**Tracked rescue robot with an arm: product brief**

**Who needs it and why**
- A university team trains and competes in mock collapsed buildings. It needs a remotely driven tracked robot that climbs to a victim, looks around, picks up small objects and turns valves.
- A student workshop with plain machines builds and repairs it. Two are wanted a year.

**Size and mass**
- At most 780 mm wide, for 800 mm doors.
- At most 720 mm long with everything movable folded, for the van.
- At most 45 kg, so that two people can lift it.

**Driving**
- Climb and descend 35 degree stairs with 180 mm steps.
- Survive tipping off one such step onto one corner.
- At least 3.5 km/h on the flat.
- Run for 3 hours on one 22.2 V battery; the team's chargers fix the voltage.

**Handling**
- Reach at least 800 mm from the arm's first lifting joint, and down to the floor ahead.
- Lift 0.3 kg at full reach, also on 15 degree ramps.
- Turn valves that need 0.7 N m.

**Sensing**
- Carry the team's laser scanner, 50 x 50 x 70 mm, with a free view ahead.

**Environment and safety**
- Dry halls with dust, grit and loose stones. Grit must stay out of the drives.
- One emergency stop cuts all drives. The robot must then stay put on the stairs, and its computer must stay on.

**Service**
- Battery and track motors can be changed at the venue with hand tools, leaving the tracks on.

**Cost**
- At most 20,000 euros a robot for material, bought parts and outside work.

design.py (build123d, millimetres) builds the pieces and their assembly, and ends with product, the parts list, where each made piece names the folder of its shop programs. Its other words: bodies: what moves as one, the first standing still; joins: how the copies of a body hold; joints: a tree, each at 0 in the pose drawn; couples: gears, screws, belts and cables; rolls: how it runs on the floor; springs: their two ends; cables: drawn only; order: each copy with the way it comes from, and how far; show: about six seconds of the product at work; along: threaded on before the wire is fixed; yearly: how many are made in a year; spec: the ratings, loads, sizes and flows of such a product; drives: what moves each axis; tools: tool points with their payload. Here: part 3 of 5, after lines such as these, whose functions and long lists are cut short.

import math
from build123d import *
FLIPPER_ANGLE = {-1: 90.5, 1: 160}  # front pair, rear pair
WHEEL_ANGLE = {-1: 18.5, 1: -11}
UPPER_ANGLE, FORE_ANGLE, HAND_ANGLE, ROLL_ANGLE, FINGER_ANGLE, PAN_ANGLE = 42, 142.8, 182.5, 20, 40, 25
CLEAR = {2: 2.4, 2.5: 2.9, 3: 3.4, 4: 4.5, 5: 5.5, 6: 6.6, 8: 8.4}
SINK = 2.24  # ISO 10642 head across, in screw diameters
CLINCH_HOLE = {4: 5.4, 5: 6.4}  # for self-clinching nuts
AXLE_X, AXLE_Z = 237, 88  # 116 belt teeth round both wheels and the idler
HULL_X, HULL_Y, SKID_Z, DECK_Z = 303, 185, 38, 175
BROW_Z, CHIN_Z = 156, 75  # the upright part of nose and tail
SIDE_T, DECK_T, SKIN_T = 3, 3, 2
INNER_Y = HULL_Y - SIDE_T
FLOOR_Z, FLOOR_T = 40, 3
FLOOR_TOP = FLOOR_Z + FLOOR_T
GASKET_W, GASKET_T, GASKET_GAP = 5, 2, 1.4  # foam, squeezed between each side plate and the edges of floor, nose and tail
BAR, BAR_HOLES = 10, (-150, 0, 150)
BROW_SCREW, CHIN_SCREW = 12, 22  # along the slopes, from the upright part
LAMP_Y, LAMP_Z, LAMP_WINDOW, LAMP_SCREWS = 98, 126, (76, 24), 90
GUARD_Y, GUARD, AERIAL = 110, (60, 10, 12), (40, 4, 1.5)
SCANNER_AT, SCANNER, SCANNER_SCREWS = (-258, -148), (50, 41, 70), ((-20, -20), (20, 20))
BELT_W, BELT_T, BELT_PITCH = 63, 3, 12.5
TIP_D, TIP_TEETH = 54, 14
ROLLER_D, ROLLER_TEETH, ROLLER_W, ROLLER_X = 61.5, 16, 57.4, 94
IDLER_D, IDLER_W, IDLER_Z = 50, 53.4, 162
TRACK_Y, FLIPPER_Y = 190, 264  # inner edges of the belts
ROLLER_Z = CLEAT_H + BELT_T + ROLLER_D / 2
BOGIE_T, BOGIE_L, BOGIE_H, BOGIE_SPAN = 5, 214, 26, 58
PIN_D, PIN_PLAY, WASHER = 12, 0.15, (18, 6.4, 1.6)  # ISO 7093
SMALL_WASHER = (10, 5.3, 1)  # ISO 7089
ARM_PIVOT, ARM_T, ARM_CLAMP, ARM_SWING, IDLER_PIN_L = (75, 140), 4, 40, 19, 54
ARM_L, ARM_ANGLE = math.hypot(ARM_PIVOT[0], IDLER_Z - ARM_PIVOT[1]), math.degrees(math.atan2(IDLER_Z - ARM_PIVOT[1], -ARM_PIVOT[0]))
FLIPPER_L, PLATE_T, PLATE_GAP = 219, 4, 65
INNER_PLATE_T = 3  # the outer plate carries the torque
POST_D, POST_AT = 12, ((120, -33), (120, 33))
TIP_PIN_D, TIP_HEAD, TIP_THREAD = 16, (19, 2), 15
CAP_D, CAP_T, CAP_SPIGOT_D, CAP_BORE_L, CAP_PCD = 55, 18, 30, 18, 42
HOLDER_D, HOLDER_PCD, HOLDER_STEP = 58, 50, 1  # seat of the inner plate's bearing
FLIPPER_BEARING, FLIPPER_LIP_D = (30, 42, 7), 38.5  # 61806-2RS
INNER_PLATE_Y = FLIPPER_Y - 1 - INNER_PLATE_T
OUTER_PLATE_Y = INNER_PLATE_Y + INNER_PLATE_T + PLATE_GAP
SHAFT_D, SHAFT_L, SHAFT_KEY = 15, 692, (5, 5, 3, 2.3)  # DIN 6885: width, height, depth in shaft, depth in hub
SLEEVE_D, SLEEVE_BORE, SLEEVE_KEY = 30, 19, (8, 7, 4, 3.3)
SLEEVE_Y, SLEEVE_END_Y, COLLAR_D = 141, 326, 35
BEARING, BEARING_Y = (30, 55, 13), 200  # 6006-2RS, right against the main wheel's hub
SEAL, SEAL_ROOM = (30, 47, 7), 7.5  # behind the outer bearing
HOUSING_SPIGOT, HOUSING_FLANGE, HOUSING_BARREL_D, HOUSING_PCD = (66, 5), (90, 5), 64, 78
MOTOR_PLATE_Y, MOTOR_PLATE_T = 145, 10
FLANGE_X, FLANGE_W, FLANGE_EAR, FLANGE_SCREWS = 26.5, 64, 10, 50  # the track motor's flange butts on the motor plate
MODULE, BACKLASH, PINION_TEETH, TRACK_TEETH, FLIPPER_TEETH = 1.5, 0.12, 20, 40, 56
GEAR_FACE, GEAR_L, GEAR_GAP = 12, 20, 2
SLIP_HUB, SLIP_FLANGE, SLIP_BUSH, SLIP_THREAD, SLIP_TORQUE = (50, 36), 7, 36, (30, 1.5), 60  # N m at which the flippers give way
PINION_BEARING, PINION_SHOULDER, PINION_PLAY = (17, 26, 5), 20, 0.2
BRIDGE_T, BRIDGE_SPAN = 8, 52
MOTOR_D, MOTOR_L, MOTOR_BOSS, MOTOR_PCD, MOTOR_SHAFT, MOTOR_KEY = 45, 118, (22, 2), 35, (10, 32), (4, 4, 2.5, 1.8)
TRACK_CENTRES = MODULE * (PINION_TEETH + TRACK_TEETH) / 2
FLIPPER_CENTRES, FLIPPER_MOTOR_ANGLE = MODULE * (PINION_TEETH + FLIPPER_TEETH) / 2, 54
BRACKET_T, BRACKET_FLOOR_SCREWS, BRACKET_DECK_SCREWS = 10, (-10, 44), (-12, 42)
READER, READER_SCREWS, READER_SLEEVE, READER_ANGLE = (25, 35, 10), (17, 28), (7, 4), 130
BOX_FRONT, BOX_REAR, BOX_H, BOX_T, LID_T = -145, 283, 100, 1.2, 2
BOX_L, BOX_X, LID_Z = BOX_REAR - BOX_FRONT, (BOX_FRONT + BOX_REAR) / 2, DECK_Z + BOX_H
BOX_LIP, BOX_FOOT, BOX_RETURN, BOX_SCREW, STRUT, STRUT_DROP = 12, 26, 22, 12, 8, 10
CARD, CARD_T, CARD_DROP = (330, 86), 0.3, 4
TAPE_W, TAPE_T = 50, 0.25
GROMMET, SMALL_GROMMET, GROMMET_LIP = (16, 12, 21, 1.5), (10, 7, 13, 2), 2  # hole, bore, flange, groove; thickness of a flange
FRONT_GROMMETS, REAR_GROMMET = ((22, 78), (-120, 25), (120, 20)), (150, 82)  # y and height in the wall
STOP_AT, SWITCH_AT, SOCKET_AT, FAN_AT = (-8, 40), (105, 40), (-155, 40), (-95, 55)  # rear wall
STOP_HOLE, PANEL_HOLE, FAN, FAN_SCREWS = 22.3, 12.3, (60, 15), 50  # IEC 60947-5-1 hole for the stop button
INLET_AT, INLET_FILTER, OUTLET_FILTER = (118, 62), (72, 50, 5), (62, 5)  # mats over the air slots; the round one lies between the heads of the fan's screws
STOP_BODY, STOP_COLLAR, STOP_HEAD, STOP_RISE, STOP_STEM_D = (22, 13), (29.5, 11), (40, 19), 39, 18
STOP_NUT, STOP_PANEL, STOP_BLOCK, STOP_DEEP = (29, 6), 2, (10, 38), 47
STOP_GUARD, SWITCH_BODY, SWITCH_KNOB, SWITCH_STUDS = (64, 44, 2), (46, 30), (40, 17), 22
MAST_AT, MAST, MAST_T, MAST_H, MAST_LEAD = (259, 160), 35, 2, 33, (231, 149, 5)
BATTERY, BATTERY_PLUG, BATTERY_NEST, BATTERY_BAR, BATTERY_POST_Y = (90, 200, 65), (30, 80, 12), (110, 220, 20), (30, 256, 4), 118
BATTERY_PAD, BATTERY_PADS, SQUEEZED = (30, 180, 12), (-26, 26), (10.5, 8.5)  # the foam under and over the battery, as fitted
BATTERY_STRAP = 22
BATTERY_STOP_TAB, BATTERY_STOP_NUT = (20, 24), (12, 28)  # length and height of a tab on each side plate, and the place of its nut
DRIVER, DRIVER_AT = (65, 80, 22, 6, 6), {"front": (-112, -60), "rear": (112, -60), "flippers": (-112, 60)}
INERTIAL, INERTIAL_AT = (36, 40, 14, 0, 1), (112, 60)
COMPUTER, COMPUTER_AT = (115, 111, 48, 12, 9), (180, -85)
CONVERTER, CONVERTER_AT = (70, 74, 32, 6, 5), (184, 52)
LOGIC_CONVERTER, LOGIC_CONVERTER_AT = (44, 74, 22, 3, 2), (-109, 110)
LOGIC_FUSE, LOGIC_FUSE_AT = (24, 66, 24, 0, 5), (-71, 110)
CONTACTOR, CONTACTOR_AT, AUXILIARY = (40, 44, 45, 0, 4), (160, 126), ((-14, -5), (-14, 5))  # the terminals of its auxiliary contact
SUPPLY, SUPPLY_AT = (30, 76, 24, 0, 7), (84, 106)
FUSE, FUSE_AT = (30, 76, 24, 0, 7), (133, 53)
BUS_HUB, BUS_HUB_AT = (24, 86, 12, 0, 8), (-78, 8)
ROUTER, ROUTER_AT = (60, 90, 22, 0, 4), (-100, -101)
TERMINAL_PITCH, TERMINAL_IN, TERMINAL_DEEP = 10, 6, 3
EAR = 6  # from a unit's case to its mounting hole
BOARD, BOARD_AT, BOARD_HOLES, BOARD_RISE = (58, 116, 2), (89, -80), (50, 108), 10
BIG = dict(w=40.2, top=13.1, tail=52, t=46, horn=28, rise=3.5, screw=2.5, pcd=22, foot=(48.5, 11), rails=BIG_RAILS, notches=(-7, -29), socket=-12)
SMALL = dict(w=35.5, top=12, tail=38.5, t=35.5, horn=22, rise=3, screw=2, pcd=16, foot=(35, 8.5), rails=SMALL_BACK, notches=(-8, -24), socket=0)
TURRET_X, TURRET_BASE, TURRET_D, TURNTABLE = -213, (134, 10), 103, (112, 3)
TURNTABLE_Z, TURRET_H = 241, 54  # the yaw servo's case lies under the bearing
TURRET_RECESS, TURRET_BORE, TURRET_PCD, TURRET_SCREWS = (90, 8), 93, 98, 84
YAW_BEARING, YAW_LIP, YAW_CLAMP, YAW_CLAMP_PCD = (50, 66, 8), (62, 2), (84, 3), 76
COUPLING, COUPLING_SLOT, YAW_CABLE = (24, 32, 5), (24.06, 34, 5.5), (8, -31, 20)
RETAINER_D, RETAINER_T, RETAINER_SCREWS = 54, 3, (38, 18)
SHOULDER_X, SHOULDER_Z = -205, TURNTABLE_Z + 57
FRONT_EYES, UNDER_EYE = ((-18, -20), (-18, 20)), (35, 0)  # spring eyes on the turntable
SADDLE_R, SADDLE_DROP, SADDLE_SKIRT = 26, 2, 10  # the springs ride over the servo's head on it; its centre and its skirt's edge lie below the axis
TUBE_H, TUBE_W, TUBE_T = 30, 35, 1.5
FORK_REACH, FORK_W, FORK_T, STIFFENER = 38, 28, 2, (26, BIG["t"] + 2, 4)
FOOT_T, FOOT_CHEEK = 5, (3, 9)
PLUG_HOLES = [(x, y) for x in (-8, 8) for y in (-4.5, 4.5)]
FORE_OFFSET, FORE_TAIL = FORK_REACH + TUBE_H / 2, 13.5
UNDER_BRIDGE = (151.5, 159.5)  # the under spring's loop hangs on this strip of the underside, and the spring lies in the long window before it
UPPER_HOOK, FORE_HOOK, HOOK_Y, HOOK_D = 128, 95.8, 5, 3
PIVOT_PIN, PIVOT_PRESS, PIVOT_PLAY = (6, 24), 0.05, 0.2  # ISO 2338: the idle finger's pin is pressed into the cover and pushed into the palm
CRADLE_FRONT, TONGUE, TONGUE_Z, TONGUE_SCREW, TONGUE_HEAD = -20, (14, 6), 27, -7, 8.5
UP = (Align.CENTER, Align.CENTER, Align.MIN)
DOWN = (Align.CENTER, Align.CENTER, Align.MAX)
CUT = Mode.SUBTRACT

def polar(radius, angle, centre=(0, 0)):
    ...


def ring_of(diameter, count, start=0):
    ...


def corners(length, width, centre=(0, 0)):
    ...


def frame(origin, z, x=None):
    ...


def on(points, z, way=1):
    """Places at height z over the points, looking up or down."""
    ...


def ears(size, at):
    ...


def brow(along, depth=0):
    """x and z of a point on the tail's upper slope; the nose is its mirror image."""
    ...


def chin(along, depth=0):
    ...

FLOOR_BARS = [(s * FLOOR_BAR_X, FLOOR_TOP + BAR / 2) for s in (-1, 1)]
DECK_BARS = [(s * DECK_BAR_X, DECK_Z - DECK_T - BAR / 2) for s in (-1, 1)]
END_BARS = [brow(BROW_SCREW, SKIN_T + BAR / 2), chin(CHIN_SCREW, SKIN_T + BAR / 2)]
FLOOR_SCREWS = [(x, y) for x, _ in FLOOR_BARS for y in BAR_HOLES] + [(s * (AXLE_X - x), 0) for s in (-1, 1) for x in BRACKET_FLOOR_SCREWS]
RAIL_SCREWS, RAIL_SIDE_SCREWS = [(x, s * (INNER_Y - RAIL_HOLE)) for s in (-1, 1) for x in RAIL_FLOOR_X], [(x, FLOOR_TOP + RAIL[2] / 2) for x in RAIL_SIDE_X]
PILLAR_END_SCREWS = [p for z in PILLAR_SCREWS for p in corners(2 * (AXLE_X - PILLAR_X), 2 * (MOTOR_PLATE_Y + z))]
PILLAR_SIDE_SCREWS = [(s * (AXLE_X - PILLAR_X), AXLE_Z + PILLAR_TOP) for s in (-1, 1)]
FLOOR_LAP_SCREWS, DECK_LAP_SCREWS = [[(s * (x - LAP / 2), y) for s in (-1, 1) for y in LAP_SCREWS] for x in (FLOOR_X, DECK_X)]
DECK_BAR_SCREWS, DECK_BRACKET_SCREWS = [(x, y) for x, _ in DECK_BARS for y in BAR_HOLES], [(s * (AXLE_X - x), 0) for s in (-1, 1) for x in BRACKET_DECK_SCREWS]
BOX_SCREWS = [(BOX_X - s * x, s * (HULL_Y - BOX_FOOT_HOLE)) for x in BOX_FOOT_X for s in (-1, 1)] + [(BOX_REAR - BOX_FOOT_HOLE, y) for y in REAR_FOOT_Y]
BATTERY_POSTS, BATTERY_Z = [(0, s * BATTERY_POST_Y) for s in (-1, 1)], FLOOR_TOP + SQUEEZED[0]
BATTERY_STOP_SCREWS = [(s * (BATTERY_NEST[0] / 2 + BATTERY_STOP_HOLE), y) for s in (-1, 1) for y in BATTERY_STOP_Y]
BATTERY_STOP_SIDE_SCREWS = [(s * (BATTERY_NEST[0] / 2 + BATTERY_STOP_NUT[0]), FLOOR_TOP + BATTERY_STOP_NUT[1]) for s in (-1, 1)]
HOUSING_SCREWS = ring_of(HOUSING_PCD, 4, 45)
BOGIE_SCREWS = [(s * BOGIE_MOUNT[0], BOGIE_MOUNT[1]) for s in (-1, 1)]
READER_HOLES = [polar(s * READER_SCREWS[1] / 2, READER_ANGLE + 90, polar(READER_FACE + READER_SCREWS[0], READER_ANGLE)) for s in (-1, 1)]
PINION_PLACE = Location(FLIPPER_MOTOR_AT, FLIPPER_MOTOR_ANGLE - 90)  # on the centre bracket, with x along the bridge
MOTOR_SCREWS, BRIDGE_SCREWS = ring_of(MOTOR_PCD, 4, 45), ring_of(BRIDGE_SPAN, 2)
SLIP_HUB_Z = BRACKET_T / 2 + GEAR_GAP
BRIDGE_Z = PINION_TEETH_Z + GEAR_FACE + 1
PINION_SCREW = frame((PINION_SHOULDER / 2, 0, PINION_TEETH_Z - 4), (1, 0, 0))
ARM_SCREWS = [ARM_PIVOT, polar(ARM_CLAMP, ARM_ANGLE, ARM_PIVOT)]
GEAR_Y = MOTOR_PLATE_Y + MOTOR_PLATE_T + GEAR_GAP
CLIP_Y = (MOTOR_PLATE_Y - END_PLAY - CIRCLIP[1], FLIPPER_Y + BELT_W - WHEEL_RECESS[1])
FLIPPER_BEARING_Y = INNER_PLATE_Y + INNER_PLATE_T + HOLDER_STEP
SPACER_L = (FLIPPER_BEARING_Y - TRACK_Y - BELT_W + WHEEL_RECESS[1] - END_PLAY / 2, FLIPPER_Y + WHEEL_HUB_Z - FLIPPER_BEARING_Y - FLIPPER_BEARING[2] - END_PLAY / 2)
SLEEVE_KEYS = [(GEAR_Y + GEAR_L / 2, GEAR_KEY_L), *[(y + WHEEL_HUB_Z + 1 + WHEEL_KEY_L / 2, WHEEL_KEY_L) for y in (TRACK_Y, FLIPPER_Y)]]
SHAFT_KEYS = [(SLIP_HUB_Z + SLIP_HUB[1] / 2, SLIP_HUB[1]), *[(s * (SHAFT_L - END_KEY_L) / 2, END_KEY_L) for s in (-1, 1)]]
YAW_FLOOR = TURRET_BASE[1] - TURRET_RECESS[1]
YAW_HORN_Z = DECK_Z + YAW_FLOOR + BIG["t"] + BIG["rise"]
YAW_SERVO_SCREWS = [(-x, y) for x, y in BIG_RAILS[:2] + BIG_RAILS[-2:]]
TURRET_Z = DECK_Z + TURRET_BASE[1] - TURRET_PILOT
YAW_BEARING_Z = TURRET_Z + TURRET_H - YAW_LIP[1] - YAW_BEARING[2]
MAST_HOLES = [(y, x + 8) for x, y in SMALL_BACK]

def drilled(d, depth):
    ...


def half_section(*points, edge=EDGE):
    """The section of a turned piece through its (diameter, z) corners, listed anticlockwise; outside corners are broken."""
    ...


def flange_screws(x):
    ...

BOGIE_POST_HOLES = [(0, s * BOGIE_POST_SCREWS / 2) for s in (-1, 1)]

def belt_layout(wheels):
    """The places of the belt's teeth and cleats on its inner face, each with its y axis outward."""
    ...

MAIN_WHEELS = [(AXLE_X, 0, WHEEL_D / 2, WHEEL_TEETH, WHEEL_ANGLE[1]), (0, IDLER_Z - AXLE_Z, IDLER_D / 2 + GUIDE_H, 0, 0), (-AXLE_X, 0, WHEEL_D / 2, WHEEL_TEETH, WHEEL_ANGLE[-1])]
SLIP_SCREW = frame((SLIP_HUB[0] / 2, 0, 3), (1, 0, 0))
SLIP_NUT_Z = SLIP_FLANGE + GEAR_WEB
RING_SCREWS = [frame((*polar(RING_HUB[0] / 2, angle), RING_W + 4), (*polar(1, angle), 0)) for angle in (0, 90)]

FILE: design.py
def cased_unit(size):
    """A unit with a mounting ear at each end, fins on top and a row of terminals on its +x side."""
    length, width, high, fins, terminals = size
    with BuildPart() as unit:
        with BuildSketch():
            RectangleRounded(length, width, 3)
        extrude(amount=high)
        with BuildSketch():
            RectangleRounded(14, width + 4 * EAR - 2, 3)
            with Locations(*ears(size, (0, 0))):
                Circle(CLEAR[3] / 2, mode=CUT)
        extrude(amount=3)
        if fins:
            with Locations((-4, 0, high)):
                with GridLocations(7, 0, fins, 1):
                    Box(4, width, 12, mode=CUT)
        with Locations((length / 2 - TERMINAL_IN, 0, high)):
            with GridLocations(0, TERMINAL_PITCH, 1, terminals):
                Box(8.6, 8.6, TERMINAL_DEEP, align=DOWN, mode=CUT)
    return unit.part


def make_contactor():
    with BuildPart() as contactor:
        add(cased_unit(CONTACTOR))
        with Locations(*on(AUXILIARY, CONTACTOR[2])):
            Box(6, 6, TERMINAL_DEEP, align=DOWN, mode=CUT)
    return contactor.part


def make_battery():
    with BuildPart() as battery:
        Box(*BATTERY, align=UP)
        fillet(battery.edges(), 5)
        with Locations((*BATTERY_PLUG[:2], BATTERY[2])):
            Box(11, 22, BATTERY_PLUG[2], align=UP)  # 150 A bullet plugs
        for s in (-1, 1):  # two straps to lift it by
            with BuildSketch(Plane.YZ.offset(s * BATTERY[0] / 3)):
                with Locations((0, BATTERY[2] - 1)):
                    RectangleRounded(110, 2 * BATTERY_STRAP, 15)
                    RectangleRounded(107, 2 * BATTERY_STRAP - 3, 13.5, mode=CUT)
            extrude(amount=8, both=True)
    return battery.part


def make_fan():
    size, thick = FAN
    with BuildPart() as fan:
        with BuildSketch():
            RectangleRounded(size, size, 4)
            Circle(size / 2 - 2, mode=CUT)
            Circle(13)
            with PolarLocations(size / 4 + 4, 7):
                Rectangle(size / 2 - 9, 2, rotation=15)
            with Locations(*corners(FAN_SCREWS, FAN_SCREWS)):
                Circle(1.5, mode=CUT)
        extrude(amount=thick)
    return fan.part


def make_stop_button():
    """Its collar bears on z = 0."""
    (collar, high), (body, deep) = STOP_COLLAR, STOP_BODY
    with BuildPart() as button:
        Cylinder(collar / 2, high, align=UP)
        fillet(button.edges().group_by(Axis.Z)[-1], 1.2)
        Cylinder(body / 2, deep, align=DOWN)
        with Locations((0, 0, high)):
            drilled(STOP_STEM_D + 0.3, 6)
    return button.part


def make_stop_button_head():
    d, high = STOP_HEAD
    with BuildPart() as head:
        with Locations((0, 0, STOP_RISE)):
            Cylinder(d / 2, high, align=DOWN)
        fillet(head.edges().group_by(Axis.Z)[-1], high / 2)
        fillet(head.edges().group_by(Axis.Z)[0], 1.5)
        with Locations((0, 0, STOP_COLLAR[1] - 0.8)):
            Cylinder(STOP_STEM_D / 2, STOP_RISE - high, align=UP)
    return head.part


def make_stop_button_nut():
    with BuildPart() as nut:
        with BuildSketch(Plane.XY.offset(-STOP_PANEL)):
            Circle(STOP_NUT[0] / 2)
            Circle(STOP_BODY[0] / 2, mode=CUT)
            with PolarLocations(STOP_NUT[0] / 2, 12):
                Circle(STOP_NUT[0] / 20, mode=CUT)
        extrude(amount=-STOP_NUT[1])
    return nut.part


def make_stop_button_contacts():
    (wide, long), top = STOP_BLOCK, -STOP_BODY[1]
    with BuildPart() as contacts:
        with BuildSketch(Plane.XY.offset(top)):
            RectangleRounded(STOP_COLLAR[0], STOP_COLLAR[0], 2)
        extrude(amount=-6)
        with Locations((0, 0, top)):
            with GridLocations(wide, 0, 2, 1):
                Box(wide - 0.3, long, STOP_DEEP + top, align=DOWN)
        with Locations((0, 0, 8 - STOP_DEEP)):
            with GridLocations(wide, long, 2, 2):
                Box(4.5, 12, 4.5, mode=CUT)  # the wires go in at the blocks' ends
        with Locations(*on(corners(wide, long - 10), -STOP_DEEP, -1)):
            drilled(6.5, 1)  # terminal screws
    return contacts.part


def make_stop_button_guard():
    """A cup that stands 3 mm beyond the button's head, open at the top for the hand."""
    d, high, wall = STOP_GUARD
    with BuildPart() as guard:
        revolve(half_section((STOP_HOLE, 0), (d, 0), (d, high), (d - 2 * wall, high), (d - 2 * wall, wall), (STOP_HOLE, wall)), Axis.Z)
        with Locations((0, d / 4, 12)):
            Box(d, d, high, align=(Align.CENTER, Align.MIN, Align.MIN), mode=CUT)
    return guard.part


def make_main_switch():
    with BuildPart() as switch:
        with Locations((0, 0, -BOX_T)):
            Cylinder(SWITCH_BODY[0] / 2, SWITCH_BODY[1], align=DOWN)
            Cylinder(6, 8, align=UP)
        Box(6, 6, 14, align=UP)
    return switch.part


def make_main_switch_knob():
    d, high = SWITCH_KNOB
    with BuildPart() as knob:
        with Locations((0, 0, high)):
            Box(d, 10, high - 4, align=DOWN)
        fillet(knob.edges().group_by(Axis.Z)[-1], 3)
        with Locations((0, 0, 4)):
            Cylinder(d / 2, 5, align=UP)
        Cylinder(6.2, 7, align=UP, mode=CUT)
        Box(6, 6, 14, align=UP, mode=CUT)
    return knob.part


def make_charge_socket():
    with BuildPart() as socket:
        revolve(half_section((0, -12), (12, -12), (12, 0), (15, 0), (15, 2), (12, 2), (12, 7), (9, 7), (9, 1), (0, 1), edge=0.3), Axis.Z)
    return socket.part


def make_grommet(size):
    hole, bore, flange, panel = size
    with BuildPart() as grommet:
        with Locations((0, 0, GROMMET_LIP / 2), (0, 0, -panel - GROMMET_LIP / 2)):
            Cylinder(flange / 2, GROMMET_LIP)
        fillet(grommet.edges().filter_by(GeomType.CIRCLE), 0.4 * GROMMET_LIP)
        Cylinder(hole / 2, panel, align=DOWN)
        with Locations((0, 0, GROMMET_LIP)):
            drilled(bore, panel + 2 * GROMMET_LIP)
        fillet(grommet.edges().filter_by(GeomType.CIRCLE).filter_by(lambda e: abs(e.radius - bore / 2) < 0.01), 0.2 * GROMMET_LIP)
    return grommet.part


def make_tape(on_lid, on_wall, width=TAPE_W):
    """Folded over an edge that runs along x; the lid lies toward +y."""
    with BuildPart() as tape:
        with BuildSketch(Plane.YZ):
            Polygon((0, 0), (on_lid, 0), (on_lid, TAPE_T), (-TAPE_T, TAPE_T), (-TAPE_T, -on_wall), (0, -on_wall), align=None)
        extrude(amount=width / 2, both=True)
    return tape.part


def make_slab(length, width, thick):
    with BuildPart() as slab:
        Box(length, width, thick, align=UP)
    return slab.part


# Balance springs, as they lie in the arm's plane: first hook, the line of the coil, second hook

SMALL_EYE, LARGE_EYE = dict(d=2.5, rise=5.5, r=3, wire=1.9), dict(d=3, rise=6.5, r=3.5, wire=2.4)
# Each spring has a flat lug screwed into both ends (DIN 2097), with a hook of thicker wire, so that its own wire is bent nowhere
FRONT_COIL, UNDER_COIL, ELBOW_COIL = dict(d=9.5, wire=1.2, hook=1.6), dict(d=10.5, wire=1.8, hook=2.5), dict(d=7, wire=1, hook=1.6)
HOOK_R, HOOK_REACH, LUG_L = 4.5, 7, 4  # from a hook's centre to its wire and to the coil
UNDER_LOOP = 20  # the under spring's upper hook is a long loop, which slides so far on the girder when the arm is low


def on_link(point, angle):
    return polar(point[1], angle + 90, polar(point[0], angle))


def hook_rise(eye, coil):
    """A hook's centre over the face that its eye is screwed into."""
    return eye["rise"] + eye["r"] - (eye["wire"] + coil["hook"]) / 2 - 0.05 + HOOK_R


def bearing_of(start, end):
    return math.degrees(math.atan2(end[1] - start[1], end[0] - start[0]))


def over_saddle(start, end, radius):
    """The corner between the two tangents of a way that runs clockwise round the saddle."""
    centre = (0, -SADDLE_DROP)
    meets, leaves = [bearing_of(centre, point) + s * math.degrees(math.acos(radius / math.dist(centre, point))) for point, s in ((start, -1), (end, 1))]
    turn = (meets - leaves) % 360
    return polar(radius / math.cos(math.radians(turn / 2)), leaves + turn / 2, centre)


WALL_MIDDLE = (TUBE_H - TUBE_T) / 2
UPPER_HOOK_X, FORE_HOOK_X = FORK_REACH + UPPER_HOOK - HOOK_R + 0.6, FORE_HOOK - FORE_TAIL - HOOK_R - 0.6
UNDER_HOOK_X = FORK_REACH + UNDER_BRIDGE[1] + UNDER_COIL["hook"] / 2 + 0.1 - HOOK_R
TABLE = TURNTABLE_Z - SHOULDER_Z
ELBOW_TURN = FORE_ANGLE - UPPER_ANGLE
FRONT_BEND = SADDLE_R + FRONT_COIL["d"] / 2 + 0.1
FRONT_FOOT, FRONT_HEAD = (TURRET_X + FRONT_EYES[0][0] - SHOULDER_X, TABLE + hook_rise(SMALL_EYE, FRONT_COIL)), on_link((UPPER_HOOK_X - HOOK_REACH, 20), UPPER_ANGLE)
FRONT_CORNER = over_saddle(FRONT_FOOT, FRONT_HEAD, FRONT_BEND)
FRONT_SPRING = [FRONT_FOOT, polar(HOOK_REACH, bearing_of(FRONT_FOOT, FRONT_CORNER), FRONT_FOOT), FRONT_CORNER, FRONT_HEAD, on_link((UPPER_HOOK_X, WALL_MIDDLE), UPPER_ANGLE)]
UNDER_FOOT, UNDER_HEAD = (TURRET_X + UNDER_EYE[0] - SHOULDER_X, TABLE + hook_rise(LARGE_EYE, UNDER_COIL)), on_link((UNDER_HOOK_X, -WALL_MIDDLE), UPPER_ANGLE)
UNDER_SPRING = [UNDER_FOOT, polar(HOOK_REACH, bearing_of(UNDER_FOOT, UNDER_HEAD), UNDER_FOOT), polar(HOOK_REACH + UNDER_LOOP, bearing_of(UNDER_HEAD, UNDER_FOOT), UNDER_HEAD), UNDER_HEAD]
ELBOW_SPRING = [(-BIG["tail"] - FOOT_T / 2, -BIG["w"] / 2 - hook_rise(SMALL_EYE, ELBOW_COIL)), (-47, -30.5), (14, -25), on_link((-22, -55), ELBOW_TURN), on_link((69, -60), ELBOW_TURN),
                on_link((FORE_HOOK_X, -FORE_OFFSET - WALL_MIDDLE), ELBOW_TURN)]

def make_spring(points, size, bend=None, coils=0, loop=0):
    """With coils, each turn is drawn, else the coil is a tube; loop: how much the second hook is drawn out. The hooks are closed rings"""
    line, d, thick, hook = points[1:-1], size["d"], size["wire"], size["hook"] / 2
    mean = (d - thick) / 2
    with BuildLine() as centre:
        FilletPolyline(*line, radius=bend) if bend else Line(*line)
    path = centre.wire()
    if (path @ 0 - Vector(line[0])).length > 1:
        path = Wire(path.wrapped.Reversed())
    with BuildPart() as spring:
        if coils:
            steps = 6 * coils
            turn = lambda k: path @ (k / steps) + (path % (k / steps)).cross(Axis.Z.direction) * polar(mean, 60 * k)[0] + Vector(0, 0, -polar(mean, 60 * k)[1])
            wire = Edge.make_spline([turn(k) for k in range(steps + 1)])
            with BuildSketch(Plane(origin=wire @ 0, z_dir=wire % 0)):
                Circle(thick / 2)
            sweep(path=Wire([wire.trim(k / coils, (k + 1) / coils) for k in range(coils)]), is_frenet=True)
        else:
            with BuildSketch(Plane(origin=path @ 0, z_dir=path % 0)):
                Circle(d / 2)
                Circle(d / 2 - thick, mode=CUT)
            sweep(path=path)
        for at, end, inward, long in ((points[0], 0, 1, 0), (points[-1], 1, -1, loop)):
            way = Vector(at) - path @ end
            with Locations(frame(path @ end - path % end * inward, path % end * inward)):
                Box(2 * mean - thick / 2.5, 2 * hook, LUG_L, align=UP)
            with Locations(frame(path @ end, way)):
                Cylinder(0.9 * hook, way.length - long - HOOK_R, align=UP)
            if long:
                with BuildSketch(mode=Mode.PRIVATE) as ring:
                    with Locations(Location(at, bearing_of(tuple(path @ end), at)) * Pos(-long / 2, 0)):
                        SlotCenterToCenter(long, 2 * HOOK_R)
                with BuildSketch(Plane(origin=ring.wire() @ 0, z_dir=ring.wire() % 0)):
                    Circle(hook)
                sweep(path=ring.wire())
            else:
                with Locations(at):
                    Torus(HOOK_R, hook)
    return spring.part


def make_eye_screw(size):
    with BuildPart() as eye:
        Cylinder(size["d"] / 2, TURNTABLE[1], align=DOWN)
        Cylinder(0.9 * size["d"], 1, align=UP)
        Cylinder(size["d"] / 2 + 0.05, size["rise"] - size["r"], align=UP)
        with Locations(frame((0, 0, size["rise"]), (1, 0, 0))):
            Torus(size["r"], size["wire"] / 2)
    return eye.part


# Standard fasteners

SOCKET = {2: 1.5, 2.5: 2, 3: 2.5, 4: 3, 5: 4, 6: 5}
CAP_HEAD = {2: 3.8, 2.5: 4.5, 3: 5.5, 4: 7, 5: 8.5}
BUTTON_HEAD = {2.5: (4.7, 1.4), 3: (5.7, 1.65), 4: (7.6, 2.2), 5: (9.5, 2.75)}


def hexagon(across_flats, z, height, mode=Mode.ADD):
    with BuildSketch(Plane.XY.offset(z)) as outline:
        RegularPolygon(across_flats / 2, 6, major_radius=False)
    extrude(outline.sketch, amount=height, mode=mode)


def make_screw(kind, d, length):
    with BuildPart() as screw:
        Cylinder(d / 2, length, align=DOWN)
        if kind == "Cap screw":
            Cylinder(CAP_HEAD[d] / 2, d, align=UP)
            hexagon(SOCKET[d], d, -0.55 * d, CUT)
        elif kind == "Button screw":
            head, high = BUTTON_HEAD[d]
            revolve(half_section((0, 0), (head, 0), (head, 0.15 * high), (0.85 * head, 0.6 * high), (0.55 * head, high), (0, high), edge=0), Axis.Z)
            hexagon(0.62 * d, high, -0.7 * high, CUT)
        elif kind == "Countersunk screw":
            Cone(d / 2, SINK * d / 2, (SINK - 1) * d / 2, align=DOWN)
            hexagon(0.64 * d, 0, -0.45 * d, CUT)
        elif kind == "Set screw":
            hexagon(d / 2, 0, -d / 2, CUT)
        elif kind == "Hexagon bolt":
            hexagon(10, 0, 4)
        else:
            Cylinder(2.75, 2.4, align=UP)
            with Locations((0, 0, 2.4)):
                Box(3, 0.7, 2.4, mode=CUT)
                Box(0.7, 3, 2.4, mode=CUT)
    return screw.part


def make_tip_screw():
    head, high = TIP_HEAD
    with BuildPart() as screw:
        revolve(half_section((0, -16), (8, -16), (8, 0), (head, 0), (head, high), (0, high)), Axis.Z)
        hexagon(4, high, -4, CUT)
    return screw.part


def make_nut(d, across_flats, height):
    with BuildPart() as nut:
        hexagon(across_flats, 0, height)
        Cylinder(d / 2, height, align=UP, mode=CUT)
    return nut.part


def make_clinch_nut(d, across):
    with BuildPart() as nut:
        revolve(half_section((d, -0.9), (CLINCH_HOLE[d], -0.9), (CLINCH_HOLE[d], 0), (across, 0), (across, 2), (d, 2), edge=0), Axis.Z)
    return nut.part


def make_pivot_pin():
    d, length = PIVOT_PIN
    with BuildPart() as pin:
        revolve(half_section((0, 0), (d, 0), (d, length), (0, length), edge=d / 10), Axis.Z)
    return pin.part


def make_board_standoff():
    with BuildPart() as standoff:
        hexagon(5.5, 0, BOARD_RISE)
        Cylinder(1.5, 6, align=DOWN)
        with Locations((0, 0, BOARD_RISE)):
            drilled(3, 7)
    return standoff.part


# Where each copy stands, on which body, and in which order it goes in

places, bodies, joins, joints, couples, drives, fasteners = {}, {"hull": []}, [], [], [], [], {}
X, Y, Z = Vector(1, 0, 0), Vector(0, 1, 0), Vector(0, 0, 1)
ENDS, SIDES = {-1: "front", 1: "rear"}, {-1: "left", 1: "right"}
FLIP = Rot(180, 0, 0)


def upright(x, z, side, angle):
    """A frame on the robot's middle plane: its z axis points to that side, its x axis rises at the angle."""
    u, w = polar(1, angle)
    return frame((x, 0, z), (0, side, 0), (u, 0, w))


def up(z):
    return Pos(0, 0, z)


def axis_of(place, local=Z):
    return (place * Pos(local)).position - place.position


def copy(piece, place, body="hull"):
    places.setdefault(piece, []).append(place)
    name = f"{piece}-{len(places[piece])}"
    bodies.setdefault(body, []).append(name)
    return name


def last(piece):
    return f"{piece}-{len(places[piece])}"


def put(names, way, travel=60):
    return [{"put": [names] if isinstance(names, str) else names, "from": [round(v, 6) for v in way], "travel": travel}]


def fit(piece, place, body="hull", local=Z, travel=60):
    """One copy, which comes in from the side that its own axis points to."""
    return put(copy(piece, place, body), axis_of(place, local), travel)


def pressed(piece, place, into, body="hull", local=Z, travel=60):
    steps = fit(piece, place, body, local, travel)
    joins.append([last(piece), into, "press"])
    return steps


def screws(kind, d, length, base, spots, body="hull"):
    # Screws in metal threads go in with medium thread locker, which is no join here
    piece, ways = f"{kind} M{d}x{length}" if kind != "Tapping screw" else f"{kind} {d}x{length}", {}
    fasteners[piece] = (kind, d, length)
    for spot in spots:
        ways.setdefault(tuple(round(v, 6) + 0 for v in axis_of(base * spot)), []).append(copy(piece, base * spot, body))
    return [step for way, names in ways.items() for step in put(names, way, length + 20)]


def round_corner(steps, out, then):
    """The steps, for pieces that come in from the side: out is the length of the last, straight move."""
    return [{"put": step["put"], "path": [[out * v for v in step["from"]], list(then)]} for step in steps]


def group(name, steps, way, travel):
    return [{"group": name, "steps": steps}, *put("@" + name, way, travel)]


def hinge(name, parent, place, limits=None, axis=-Y, **more):
    joints.append({"name": name, "type": "hinge", "on": parent, "moves": name, "at": list(place.position), "axis": list(axis), **({"range": limits} if limits else {}), **more})


def meshing(gear_angle, teeth, toward):
    """The angle of a pinion that lies in the direction toward from its gear."""
    return toward + 180 + 180 / PINION_TEETH + (toward - gear_angle) * teeth / PINION_TEETH


def key_place(z, shaft, key):
    return frame((shaft / 2 - key[2], 0, z), (1, 0, 0), (0, 0, 1))


def set_screw(gear, bore, key, body):
    return screws("Set screw", 4, 5, gear, [frame((bore / 2 - key[2] + key[1] + 5, 0, (GEAR_FACE + GEAR_L) / 2), (1, 0, 0))], body)


def motor(kind, face, side, angle, body):
    """The place of a gear motor's shaft, and the step that puts both in."""
    rotor = upright(face.position.X, face.position.Z, side, angle) * up(side * face.position.Y)
    hinge(body, "hull", rotor)
    return rotor, put([copy(kind, face), copy(kind + " shaft", rotor, body)], axis_of(face, -Z))


def bearing(name, place, seat, body, local, carrier="hull"):
    outer, inner = copy(name + " outer ring", place, carrier), copy(name + " inner ring", place, body)
    joins.append([outer, seat, "press"])
    return put([outer, inner], axis_of(place, local))


order = fit("Floor", up(FLOOR_Z))
order += put([copy("Battery post", spot) for spot in on(BATTERY_POSTS, FLOOR_TOP)], Z)
order += put([copy("Cross bar", Pos(x, 0, z)) for x, z in FLOOR_BARS], Z)
order += put([copy("Floor rail", Rot(0, 0, 90 - 90 * side) * Pos(0, INNER_Y, FLOOR_TOP)) for side in SIDES], Z)

for end in ENDS:  # flipper drives
    body, inward = f"{ENDS[end]} flippers", 90 + 90 * end
    bracket, shaft = upright(end * AXLE_X, AXLE_Z, end, inward) * up(-BRACKET_T / 2), upright(end * AXLE_X, AXLE_Z, end, FLIPPER_ANGLE[end])
    hub, ring, face = shaft * up(SLIP_HUB_Z), shaft * FLIP * up(BRACKET_T / 2 + 0.3), bracket * PINION_PLACE
    hinge(body, "hull", shaft)
    steps = fit("Centre bracket", bracket) + pressed("Bush", bracket * up(BRACKET_T), last("Centre bracket"))
    rotor, step = motor("Flipper motor", face, end, meshing(FLIPPER_ANGLE[end], FLIPPER_TEETH, inward - end * FLIPPER_MOTOR_ANGLE), body + " motor")
    pinion, bridge = rotor * up(BRACKET_T / 2), face * up(BRACKET_T / 2 + BRIDGE_Z)
    steps += step + screws("Button screw", 4, 16, face, on(MOTOR_SCREWS, BRACKET_T))
    steps += bearing("Pinion bearing", pinion, last("Centre bracket"), body + " motor", Z) + fit("Flipper pinion", pinion, body + " motor")
    steps += screws("Set screw", 4, 5, pinion, [PINION_SCREW * up((MOTOR_SHAFT[0] - PINION_SHOULDER) / 2 - MOTOR_KEY[2] + MOTOR_KEY[1] + 5)], body + " motor")
    steps += fit("Flipper shaft", shaft, body, travel=SHAFT_L) + fit("Shaft key", shaft * key_place(SHAFT_KEYS[0][0], SHAFT_D, SHAFT_KEY), body)
    clutch = fit("Slip hub", hub, body) + fit("Flipper gear", hub * up(SLIP_FLANGE), body) + fit("Slip hub nut", hub * up(SLIP_NUT_Z), body)
    steps += group(body + " clutch", clutch, end * Y, SHAFT_L / 2) + screws("Set screw", 4, 5, hub, [SLIP_SCREW * up((SHAFT_D - SLIP_HUB[0]) / 2 - SHAFT_KEY[2] + SHAFT_KEY[1] + 5)], body)
    steps += put([copy("Bridge standoff", face * spot) for spot in on(BRIDGE_SCREWS, BRACKET_T)], end * Y)
    cap = fit("Pinion bridge", bridge) + bearing("Pinion bearing", pinion * up(BRIDGE_Z), last("Pinion bridge"), body + " motor", -Z)
    steps += group(body + " bridge", cap, end * Y, 40) + screws("Cap screw", 5, 40, bridge, on(BRIDGE_SCREWS, BRIDGE_T))
    steps += fit("Encoder ring", ring, body, travel=SHAFT_L / 2) + screws("Set screw", 4, 5, ring, [spot * up(-1) for spot in RING_SCREWS], body)
    steps += fit("Encoder reader", bracket * Rot(0, 0, READER_ANGLE) * FLIP) + screws("Cap screw", 3, 12, bracket, on(READER_HOLES, 3.2 - READER[2], -1))
    order += group(body + " drive", steps, Z, 160)
    couples.append({"follows": body + " motor", "drive": body, "ratio": -FLIPPER_TEETH / PINION_TEETH, "between": [last("Flipper pinion"), last("Flipper gear")]})
    # A blow slips the hub and spares the gearbox; the encoder is on the shaft and keeps the angle. The keys bear 81 MPa at rated torque, 111 as it slips.
    drives.append({"joint": body, "by": [last("Flipper motor"), last("Flipper motor shaft")], "rated": 44, "peak": SLIP_TORQUE, "speed": 45, "brake": True})
order += screws("Countersunk screw", 4, 10, Pos(), on(FLOOR_SCREWS + BATTERY_POSTS + RAIL_SCREWS, FLOOR_Z, -1))
for end in ENDS:
    beam = Rot(0, 0, 90 - 90 * end) * Pos(BATTERY_NEST[0] / 2, 0, FLOOR_TOP)
    steps = fit("Battery stop", beam)
    for side in SIDES:
        steps += pressed("Clinch nut M4", beam * frame((BATTERY_STOP_NUT[0], side * (INNER_Y - SKIN_T), BATTERY_STOP_NUT[1]), -side * Y), last("Battery stop"), travel=20)
    order += group(ENDS[end] + " battery stop", steps, Z, 150)
order += screws("Button screw", 3, 5, Pos(), on(BATTERY_STOP_SCREWS, FLOOR_TOP + SKIN_T))


def cover(end):
    """Nose or tail with its two bars, which it holds square while they are screwed to the side plates."""
    turn = Rot(0, 0, 90 - 90 * end)
    steps = fit("Nose cover" if end < 0 else "Tail cover", turn * Pos(HULL_X, 0, 0))
    for (x, z), tilt in zip(END_BARS, (45, 135)):
        steps += fit("Nose bar" if (end, tilt) == (-1, 45) else "Cross bar", turn * Pos(x, 0, z) * Rot(0, tilt, 0), local=-Z, travel=25)
    steps += screws("Button screw", 4, 10, turn, [frame((x, y, z), (1, 0, way)) for (x, z), way in ((brow(BROW_SCREW), 1), (chin(CHIN_SCREW), -1)) for y in BAR_HOLES])
    for side in SIDES if end < 0 else ():
        lamp = frame((SKIN_T - HULL_X, side * LAMP_Y, LAMP_Z), -X, Y)
        steps += fit("Nose lamp", lamp, local=-Z) + screws("Button screw", 3, 8, lamp, on([(s * LAMP_SCREWS / 2, 0) for s in SIDES], SKIN_T))
    return [{"group": ENDS[end] + " cover", "steps": steps}, {"put": [f"@{ENDS[end]} cover"], "path": [[0, 5, 0], [60 * end, 0, 0]]}]


belt_teeth, track_drives, track_faces = [place.position for place in belt_layout(MAIN_WHEELS)[0]], [], []
for side in SIDES:  # side plates, with their track drives, bogies and idlers
    flank = upright(0, 0, side, 90 + 90 * side)
    steps = fit("Side plate", flank * up(INNER_Y))
    for spot in on([(x, ROLLER_Z + z) for x, z in BOGIE_SCREWS] + ARM_SCREWS, INNER_Y, -1):
        steps += pressed("Clinch nut M5", flank * spot, last("Side plate"))
    steps += fit("Side gasket", flank * up(INNER_Y - GASKET_T), local=-Z)
    joins.append([last("Side gasket"), last("Side plate"), "glue"])
    for end in ENDS:
        body, inward = f"{ENDS[end]} {SIDES[side]} wheel", 90 + 90 * end
        axle, sleeve = upright(end * AXLE_X, AXLE_Z, side, inward), upright(end * AXLE_X, AXLE_Z, side, WHEEL_ANGLE[end])
        hinge(body, "hull", sleeve * up(BEARING_Y))
        # A landing of 3 kN on a flipper wheel puts 7.7 kN on the outer bearing and 4.7 on the inner.
        steps += fit("Bearing housing", axle * up(HULL_Y))
        steps += pressed("Shaft seal", axle * up(BEARING_Y - SEAL_ROOM), last("Bearing housing"))
        steps += bearing("Wheel bearing", axle * up(BEARING_Y), last("Bearing housing"), body, Z)
        steps += fit("Sleeve", sleeve * up(SLEEVE_Y), body, travel=90)
        steps += fit("Gear key", sleeve * key_place(SLEEVE_KEYS[0][0], SLEEVE_D, SLEEVE_KEY), body, travel=30)
        steps += fit("Track gear", sleeve * up(GEAR_Y), body, -Z) + set_screw(sleeve * up(GEAR_Y), SLEEVE_D, SLEEVE_KEY, body)
        plate, hand = axle * up(MOTOR_PLATE_Y), "Motor plate" if side == end else "Mirrored motor plate"
        steps += fit(hand, plate, local=-Z) + screws("Cap screw", 5, 20, axle, on(HOUSING_SCREWS, HULL_Y + HOUSING_FLANGE[1]))
        steps += bearing("Inner wheel bearing", plate, last(hand), body, -Z) + fit("Circlip", sleeve * up(CLIP_Y[0]), body, -Z)
        steps += pressed("Bush", sleeve * up(SLEEVE_END_Y), last("Sleeve"), body)
        braked, face = side != end, plate * Pos(TRACK_CENTRES, 0)
        kind = "Braked track motor" if braked else "Track motor"
        drive = fit("Motor flange", plate)
        rotor, step = motor(kind, face, side, meshing(WHEEL_ANGLE[end], TRACK_TEETH, inward), body + " motor")
        pinion = rotor * up(MOTOR_PLATE_T + GEAR_GAP)
        drive += step + screws("Countersunk screw", 4, 16, face, on(MOTOR_SCREWS, MOTOR_PLATE_T))
        drive += fit("Pinion", pinion, body + " motor") + set_screw(pinion, MOTOR_SHAFT[0], MOTOR_KEY, body + " motor")
        track_drives += [{"group": body + " drive", "steps": drive}, *round_corner(put(f"@{body} drive", -end * X), 70, 160 * Z)]
        track_drives += round_corner(screws("Cap screw", 4, 20, plate, flange_screws(FLANGE_X + FLANGE_EAR)), 55, 160 * Z)
        track_faces.append(face)
        couples.append({"follows": body + " motor", "drive": body, "ratio": -TRACK_TEETH / PINION_TEETH, "between": [last("Pinion"), last("Track gear")]})
        drives.append({"joint": body, "by": [last(kind), last(kind + " shaft")], "rated": 4.9, "peak": 15, "speed": 900, "brake": braked})  # speed: at 24 V
    steps += screws("Button screw", 4, 10, flank, on(PILLAR_SIDE_SCREWS, HULL_Y))
    bogie = flank * Pos(0, ROLLER_Z, HULL_Y)
    holes = [(-ROLLER_X, 0), (ROLLER_X, 0), *BOGIE_POST_HOLES]
    bar = fit("Inner bogie bar", bogie) + fit("Bogie post", bogie * up(BOGIE_T))
    bar += put([copy("Roller pin", bogie * spot) for spot in on(holes[:2], BOGIE_T)], side * Y) + screws("Countersunk screw", 4, 12, bogie, on(holes, 0, -1))
    for end in ENDS:
        tooth = min((p for p in belt_teeth if p.Y < 0), key=lambda p: abs(p.X - end * ROLLER_X))
        roller = upright(end * ROLLER_X, ROLLER_Z, side, math.degrees((tooth.X - end * ROLLER_X) / (ROLLER_D / 2)) - 90) * up(TRACK_Y + (BOGIE_SPAN - ROLLER_W) / 2)
        bar += fit("Bogie roller", roller, f"{ENDS[end]} {SIDES[side]} roller", travel=80)
        hinge(f"{ENDS[end]} {SIDES[side]} roller", "hull", roller)
    bar += fit("Outer bogie bar", bogie * up(BOGIE_T + BOGIE_SPAN)) + screws("Countersunk screw", 4, 12, bogie, on(holes, 2 * BOGIE_T + BOGIE_SPAN))
    idler = flank * Pos(0, IDLER_Z, TRACK_Y)
    arm = fit("Idler arm", flank * Pos(*ARM_PIVOT, TRACK_Y - ARM_T) * Rot(0, 0, ARM_ANGLE)) + fit("Idler pin", idler) + screws("Countersunk screw", 6, 16, idler, [up(-ARM_T) * FLIP])
    arm += fit("Idler", idler * up((IDLER_PIN_L - IDLER_W) / 2), f"{SIDES[side]} idler", travel=80) + fit("Large washer", idler * up(IDLER_PIN_L))
    arm += screws("Hexagon bolt", 6, 12, idler, [up(IDLER_PIN_L + WASHER[2])])
    steps += put([copy("Washer", flank * spot) for spot in on(ARM_SCREWS, HULL_Y)], side * Y) + group(f"{SIDES[side]} tensioner", arm, side * Y, 80)
    steps += put([copy("Washer", flank * spot) for spot in on(ARM_SCREWS, TRACK_Y)], side * Y) + screws("Cap screw", 5, 12, flank, on(ARM_SCREWS, TRACK_Y + SMALL_WASHER[2]))
    hinge(f"{SIDES[side]} idler", "hull", idler)
    order += group(f"{SIDES[side]} side", steps, side * Y, 340) + screws("Button screw", 5, 10, flank, on(FLOOR_BARS, HULL_Y))
    order += screws("Countersunk screw", 4, 12, flank, on(RAIL_SIDE_SCREWS, HULL_Y)) + screws("Button screw", 4, 10, flank, on(BATTERY_STOP_SIDE_SCREWS, HULL_Y))
    order += group(f"{SIDES[side]} bogie", bar, side * Y, 160) + screws("Cap screw", 5, 10, bogie, on(BOGIE_SCREWS, BOGIE_T))
    if side < 0:
        order += cover(-1) + cover(1)
    order += screws("Button screw", 5, 10, flank, on([(s * x, z) for s in ENDS for x, z in END_BARS], HULL_Y))
order += screws("Countersunk screw", 4, 12, Pos(), on(PILLAR_END_SCREWS, FLOOR_Z, -1)) + screws("Button screw", 3, 5, Pos(), on(FLOOR_LAP_SCREWS, FLOOR_TOP))
order += track_drives


def unit(piece, size, at, z):
    return fit(piece, Pos(*at, z), travel=150) + screws("Cap screw", 3, 6, Pos(), on(ears(size, at), z + 3))


for at in DRIVER_AT.values():
    order += unit("Motor driver", DRIVER, at, FLOOR_TOP)
order += unit("Inertial unit", INERTIAL, INERTIAL_AT, FLOOR_TOP)
for piece, x in (("Battery nest", 0), *[("Battery pad", x) for x in BATTERY_PADS]):
    order += fit(piece, Pos(x, 0, FLOOR_TOP), travel=150)
    joins.append([last(piece), "Floor-1", "glue"])
order += fit("Battery nest", up(FLOOR_TOP + BATTERY_NEST[2]), travel=150)
joins.append(["Battery nest-2", "Battery nest-1", "glue"])

steps = fit("Deck", up(DECK_Z - DECK_T))
for spot in on(corners(TURRET_SCREWS, TURRET_SCREWS, (TURRET_X, 0)), DECK_Z - DECK_T, -1):
    steps += pressed("Clinch nut M5", spot, "Deck-1")
for spot in on(BOX_SCREWS, DECK_Z - DECK_T, -1):
    steps += pressed("Clinch nut M4", spot, "Deck-1")
steps += put([copy("Cross bar", Pos(x, 0, z)) for x, z in DECK_BARS], -Z) + screws("Countersunk screw", 4, 10, Pos(), on(DECK_BAR_SCREWS, DECK_Z))
scanner = Pos(*SCANNER_AT, DECK_Z)
steps += put([copy("Scanner body", scanner), copy("Scanner head", scanner)], Z) + screws("Countersunk screw", 3, 8, scanner, on(SCANNER_SCREWS, -DECK_T, -1))
order += group("deck", steps, Z, 60) + screws("Countersunk screw", 4, 10, Pos(), on(DECK_BRACKET_SCREWS, DECK_Z))
order += screws("Countersunk screw", 4, 12, Pos(), on(PILLAR_END_SCREWS, DECK_Z)) + screws("Countersunk screw", 3, 8, Pos(), on(DECK_LAP_SCREWS, DECK_Z))
for side in SIDES:
    order += screws("Button screw", 5, 10, upright(0, 0, side, 90 + 90 * side), on(DECK_BARS, HULL_Y))
    guard = upright(-HULL_X, BROW_Z, -1, 45) * up(side * GUARD_Y - GUARD[2] / 2)
    order += fit("Guard bar", guard, local=Y) + screws("Button screw", 4, 20, guard, [frame((BROW_SCREW, GUARD[1], GUARD[2] / 2), Y)])
    order += fit("Aerial", guard * Pos(AERIAL[0] / 2 + 1, AERIAL[1] / 2 + 1, GUARD[2]), travel=5)
    joins.append([last("Aerial"), last("Guard bar"), "glue"])


def belted(name, wheels, belt, side, travel):
    """Wheels are laid into their endless belt, and slid on with it while its tensioner is slack."""
    return group(name, wheels + [{"put": [belt], "in_place": "wound"}], side * Y, travel)


drive_wheels = {}
for side in SIDES:  # wheels, belts and flippers; the tracks run unguarded, and only the stop button protects a hand
    main, steps = {}, []
    for end in ENDS:
        body, sleeve = f"{ENDS[end]} {SIDES[side]} wheel", upright(end * AXLE_X, AXLE_Z, side, WHEEL_ANGLE[end])
        order += fit("Wheel key", sleeve * key_place(SLEEVE_KEYS[1][0], SLEEVE_D, SLEEVE_KEY), body, travel=30)
        steps += fit("Wheel", sleeve * up(TRACK_Y), body)
        main[end] = last("Wheel")
    belt = copy("Main belt", upright(0, AXLE_Z, -1, 0) * up(-side * (TRACK_Y + BELT_W / 2)))
    order += belted(f"{SIDES[side]} track", steps, belt, side, 170)
    leader, drive_wheels[SIDES[side]] = f"front {SIDES[side]} wheel", main[-1]
    couples.append({"follows": f"rear {SIDES[side]} wheel", "drive": leader, "between": [main[1], main[-1]], "belt": belt})
    for end in ENDS:
        couples.append({"follows": f"{ENDS[end]} {SIDES[side]} roller", "drive": leader, "between": [bodies[f"{ENDS[end]} {SIDES[side]} roller"][0], main[-1]], "belt": belt})
    couples.append({"follows": f"{SIDES[side]} idler", "drive": leader, "between": [bodies[f"{SIDES[side]} idler"][0], main[-1]], "belt": belt})
    for end in ENDS:
        body, wheel, pulley = f"{ENDS[end]} flippers", f"{ENDS[end]} {SIDES[side]} wheel", f"{ENDS[end]} {SIDES[side]} tip"
        sleeve, arm = upright(end * AXLE_X, AXLE_Z, side, WHEEL_ANGLE[end]), upright(end * AXLE_X, AXLE_Z, side, FLIPPER_ANGLE[end])
        inner, outer, tip = arm * up(INNER_PLATE_Y), arm * up(OUTER_PLATE_Y), arm * Pos(FLIPPER_L, 0, FLIPPER_Y) * Rot(0, 0, 180 / TIP_TEETH)
        order += fit("Short spacer", sleeve * up(FLIPPER_BEARING_Y - SPACER_L[0]), wheel, travel=110)
        steps = fit("Inner flipper plate", inner, body) + fit("Bearing holder", inner * up(INNER_PLATE_T), body) + screws("Countersunk screw", 3, 10, inner, on(ring_of(HOLDER_PCD, 4, 45), 0, -1), body)
        steps += bearing("Flipper bearing", arm * up(FLIPPER_BEARING_Y), last("Bearing holder"), wheel, Z, body)
        steps += put([copy("Flipper post", inner * spot, body) for spot in on(POST_AT, INNER_PLATE_T)], side * Y) + screws("Countersunk screw", 4, 12, inner, on(POST_AT, 0, -1), body)
        steps += fit("Tip pin", inner * Pos(FLIPPER_L, 0, INNER_PLATE_T), body) + fit("Tip screw", inner * Pos(FLIPPER_L, 0) * FLIP, body)
        order += group(f"{ENDS[end]} {SIDES[side]} flipper", steps, side * Y, 100) + fit("Long spacer", sleeve * up(FLIPPER_BEARING_Y + FLIPPER_BEARING[2]), wheel, travel=100)
        order += fit("Wheel key", sleeve * key_place(SLEEVE_KEYS[2][0], SLEEVE_D, SLEEVE_KEY), wheel, travel=30)
        steps = fit("Wheel", sleeve * up(FLIPPER_Y), wheel) + fit("Tip pulley", tip, pulley)
        order += belted(f"{ENDS[end]} {SIDES[side]} flipper track", steps, copy("Flipper belt", arm * up(FLIPPER_Y + BELT_W / 2), body), side, 100) + fit("Circlip", sleeve * up(CLIP_Y[1]), wheel)
        for turn in (0, 180):
            order += fit("End key", arm * Rot(0, 0, turn) * key_place(SHAFT_KEYS[2][0], SHAFT_D, SHAFT_KEY), body, X, 30)
        steps = fit("Outer flipper plate", outer, body) + fit("Hub cap", outer * up(PLATE_T), body) + screws("Countersunk screw", 4, 12, outer, on(ring_of(CAP_PCD, 4, 45), 0, -1), body)
        order += group(f"{ENDS[end]} {SIDES[side]} cap", steps, side * Y, 60)
        order += screws("Countersunk screw", 4, 12, outer, on(POST_AT, PLATE_T), body) + screws("Countersunk screw", 5, 16, outer, [up(PLATE_T + CAP_T)], body)
        order += fit("Tip screw", outer * Pos(FLIPPER_L, 0, PLATE_T), body)
        hinge(pulley, body, tip)
        couples.append({"follows": pulley, "drive": wheel, "between": [last("Tip pulley"), last("Wheel")], "belt": last("Flipper belt")})

# Box and its electrics
for piece, size, at in (("Computer", COMPUTER, COMPUTER_AT), ("Converter", CONVERTER, CONVERTER_AT), ("Contactor", CONTACTOR, CONTACTOR_AT), ("Supply block", SUPPLY, SUPPLY_AT),
                        ("Fuse block", FUSE, FUSE_AT), ("Router", ROUTER, ROUTER_AT), ("Bus hub", BUS_HUB, BUS_HUB_AT),
                        ("Logic converter", LOGIC_CONVERTER, LOGIC_CONVERTER_AT), ("Logic fuse block", LOGIC_FUSE, LOGIC_FUSE_AT)):
    order += unit(piece, size, at, DECK_Z)
board = Pos(*BOARD_AT, DECK_Z + BOARD_RISE)
order += put([copy("Board standoff", board * spot) for spot in on(corners(*BOARD_HOLES), -BOARD_RISE)], Z) + fit("Interface board", board)
order += screws("Cap screw", 3, 6, board, on(corners(*BOARD_HOLES), BOARD[2]))


def in_wall(end, at):
    return frame((BOX_FRONT if end < 0 else BOX_REAR, at[0], DECK_Z + at[1]), end * X, Y)


box = fit("Box side", Pos(BOX_X, -HULL_Y, DECK_Z))
for end, x in ((-1, BOX_FRONT), (1, BOX_REAR)):
    wall = copy("Box " + ENDS[end], Pos(x, 0, DECK_Z))
    steps = put(wall, Z)
    for side in SIDES:
        steps += pressed("Clinch nut M5", frame((x - end * BOX_SCREW, side * (HULL_Y - 2 * BOX_T), DECK_Z + BOX_H / 2), -side * Y), wall, travel=20)
    steps += put([copy("Grommet", in_wall(end, at)) for at in (FRONT_GROMMETS if end < 0 else [REAR_GROMMET])], end * X)
    if end > 0:
        stop, inside = in_wall(1, STOP_AT) * up(STOP_GUARD[2]), up(-BOX_T) * FLIP
        steps += fit("Stop button guard", in_wall(1, STOP_AT)) + put([copy("Stop button", stop), copy("Stop button head", stop)], X)
        steps += fit("Stop button nut", in_wall(1, STOP_AT) * up(STOP_PANEL - BOX_T), local=-Z) + fit("Stop button contacts", stop, local=-Z)
        steps += fit("Main switch", in_wall(1, SWITCH_AT), local=-Z) + fit("Panel nut", in_wall(1, SWITCH_AT)) + fit("Main switch knob", in_wall(1, SWITCH_AT))
        steps += fit("Charge socket", in_wall(1, SOCKET_AT)) + fit("Panel nut", in_wall(1, SOCKET_AT) * inside)
        steps += fit("Fan", in_wall(1, FAN_AT) * inside) + screws("Button screw", 3, 8, in_wall(1, FAN_AT), on(corners(FAN_SCREWS, FAN_SCREWS), 0))
    mat = "Inlet filter" if end < 0 else "Outlet filter"
    steps += fit(mat, in_wall(-1, INLET_AT) * up(-BOX_T) * FLIP if end < 0 else in_wall(1, FAN_AT))
    joins.append([last(mat), wall, "glue"])
    box += group(ENDS[end] + " wall", steps, end * X, 100)
box += fit("Box strut", Pos(BOX_X, 0, LID_Z - STRUT_DROP), local=Y) + fit("Box side", Pos(BOX_X, HULL_Y, DECK_Z) * Rot(0, 0, 180), local=-Y)
box += fit("Name card", frame((BOX_X, -HULL_Y, LID_Z - CARD_DROP), -Y, X))
for side in SIDES:
    spots = [(BOX_FRONT + BOX_SCREW, 0, BOX_H / 2), (BOX_REAR - BOX_SCREW, 0, BOX_H / 2), (BOX_X, CARD_T * (side < 0), BOX_H - STRUT_DROP)]
    box += screws("Button screw", 5, 8, up(DECK_Z), [frame((x, side * (HULL_Y + y), z), side * Y) for x, y, z in spots])
order += group("box", box, Z, 120) + screws("Cap screw", 4, 8, Pos(), on(BOX_SCREWS, DECK_Z + BOX_T))


def servo(kind, case, output, parent, body, way):
    names = [copy(kind + " case", case, parent), copy(kind + " horn", output, body)]
    return names, put(names, way)


def driven(name, parent, place, limits, by, stall, speed, axis=-Y, most=None):
    """Smart servos give about a third of their stall torque for long; most: a lower peak that is set in the servo."""
    hinge(name, parent, place, limits, axis)
    drives.append({"joint": name, "by": by, "rated": round(stall / 3, 1), "peak": most or stall, "speed": speed})


# Lid and rear camera
MAST_Z = LID_Z + LID_T
pan = frame((MAST_AT[0], MAST_AT[1] + 8, MAST_Z + MAST_H + SMALL["t"] / 2), Z, Y)
CAMERA = Pos(pan.position) * Rot(0, 0, PAN_ANGLE) * up(SMALL["t"] / 2 + SMALL["rise"])
by, step = servo("Small servo", pan, pan * Rot(0, 0, PAN_ANGLE), "hull", "camera pan", Z)
driven("camera pan", "hull", CAMERA, [-150 - PAN_ANGLE, 150 - PAN_ANGLE], by, 2.5, 90, Z)
steps = fit("Lid", Pos(BOX_X, 0, LID_Z)) + fit("Camera post", Pos(*MAST_AT, MAST_Z)) + step + screws("Cap screw", 2.5, 40, Pos(*MAST_AT), on(MAST_HOLES, LID_Z, -1))

steps += fit("Camera cradle", CAMERA, "camera pan") + screws("Cap screw", 2, 6, CAMERA, on(ring_of(SMALL["pcd"], 2, 90), 4), "camera pan")
steps += put([copy(piece, CAMERA, "camera pan") for piece in ("Camera dome", "Camera face", "Camera lens")], axis_of(CAMERA, -X))
steps += screws("Cap screw", 3, 8, CAMERA, [Pos(TONGUE_SCREW, 0, TONGUE_Z + TONGUE_HEAD)], "camera pan")
lid = [{"group": "lid", "steps": steps}, {"put": ["@lid"], "path": [[0, 0, 5], [BOX_L + 20, 0, 0]]}]
for piece, x, y, turn, wall in (("Long tape", -75, -HULL_Y - CARD_T, 0, "Name card-1"), ("Long tape", 217, -HULL_Y - CARD_T, 0, "Name card-1"), ("Short tape", -40, HULL_Y, 180, "Box side-2"),
                                ("Narrow tape", 82, HULL_Y, 180, "Box side-2"), ("Black tape", 112, HULL_Y, 180, "Box side-2"), ("Narrow black tape", 0, HULL_Y, 180, "Box side-2"),
                                ("Short tape", BOX_REAR, 42, 90, "Box rear-1"), ("Edge tape", BOX_FRONT, -108, -90, "Box front-1")):
    lid += fit(piece, Pos(x, y, MAST_Z) * Rot(0, 0, turn), local=(Z - Y).normalized(), travel=100)
    joins += [[last(piece), "Lid-1", "glue"], [last(piece), wall, "glue"]]
for piece, place, ground in (("White patch", Pos(46, 159, MAST_Z), "Lid-1"), ("Black patch", frame((217, -HULL_Y - CARD_T, MAST_Z - 76), -Y, Z), "Name card-1")):
    lid += fit(piece, place, travel=3)
    joins.append([last(piece), ground, "glue"])

# Turret. Across a 15 degree ramp, the stretched arm with its load asks 1.9 N m of the yaw servo.
turret, TABLE_TOP = Pos(TURRET_X, 0, 0), Pos(TURRET_X, 0, TURNTABLE_Z)
yaw = turret * up(YAW_HORN_Z - BIG["rise"] - BIG["t"] / 2) * Rot(0, 0, 180)
by, step = servo("Yaw servo", yaw, yaw, "hull", "yaw", Z)
driven("yaw", "hull", turret * up(YAW_BEARING_Z), [-90, 90], by, 8.4, 45, Z)
steps = fit("Turret base", turret * up(DECK_Z)) + fit("Small grommet", turret * Pos(*YAW_CABLE[:2], DECK_Z + YAW_FLOOR))
steps += step + screws("Button screw", 2.5, 6, turret, on(YAW_SERVO_SCREWS, DECK_Z, -1))
steps += fit("Yaw coupling", turret * up(YAW_HORN_Z), "yaw") + screws("Countersunk screw", 2.5, 8, turret, on(ring_of(BIG["pcd"], 4, 45), YAW_HORN_Z + COUPLING[2]), "yaw")
housing = fit("Turret housing", turret * up(TURRET_Z)) + bearing("Yaw bearing", turret * up(YAW_BEARING_Z), "Turret housing-1", "yaw", -Z)
housing += fit("Bearing clamp", turret * up(YAW_BEARING_Z - YAW_CLAMP[1]), local=-Z) + screws("Button screw", 3, 8, turret, on(ring_of(YAW_CLAMP_PCD, 4, 45), YAW_BEARING_Z - YAW_CLAMP[1], -1))
retainer = turret * up(YAW_BEARING_Z - RETAINER_T)
housing += fit("Turntable", TABLE_TOP, "yaw") + fit("Bearing retainer", retainer, "yaw", -Z) + screws("Countersunk screw", 3, 8, retainer, on(corners(*RETAINER_SCREWS), 0, -1), "yaw")
steps += group("turret housing", housing, Z, 60) + screws("Countersunk screw", 3, 16, turret, on(ring_of(TURRET_PCD, 4, 45), DECK_Z, -1))
order += group("turret", steps, Z, 120)
for side in SIDES:
    spots = [(end * TURRET_SCREWS / 2, side * TURRET_SCREWS / 2) for end in ENDS]
    order += round_corner(screws("Countersunk screw", 5, 16, turret, on(spots, DECK_Z + TURRET_BASE[1])), 40, side * 40 * Y)
order += fit("Spring guide", upright(BOX_FRONT, LID_Z + LID_T, -1, 0), local=Y)
joins.append(["Spring guide-1", "Box front-1", "glue"])
table_eyes = [copy("Eye screw", TABLE_TOP * Pos(*at), "yaw") for at in FRONT_EYES] + [copy("Large eye screw", TABLE_TOP * Pos(*UNDER_EYE), "yaw")]
order += put(table_eyes, Z)


def facing(x):
    """Across a link at x, looking toward its far end."""
    return frame((x, 0, 0), X, Y)


def mounted_servo(kind, size, foot, joint, output, parent, body):
    """A foot screwed to the link's end, and the servo between its cheeks."""
    base, (back, half) = joint * facing(-size["tail"] - FOOT_T), size["foot"]
    steps = fit(foot, base, parent) + screws("Countersunk screw", 3, 10, base, on(PLUG_HOLES, FOOT_T), parent)
    by, step = servo(kind, joint, output, parent, body, axis_of(joint, X))
    face, points = size["t"] / 2 + FOOT_CHEEK[0] + (0.025 if size is BIG else 0.05), [(-back, s * half) for s in SIDES]
    return by, steps + step + screws("Button screw", 2.5, 8, joint, on(points, face) + on(points, -face, -1), parent)
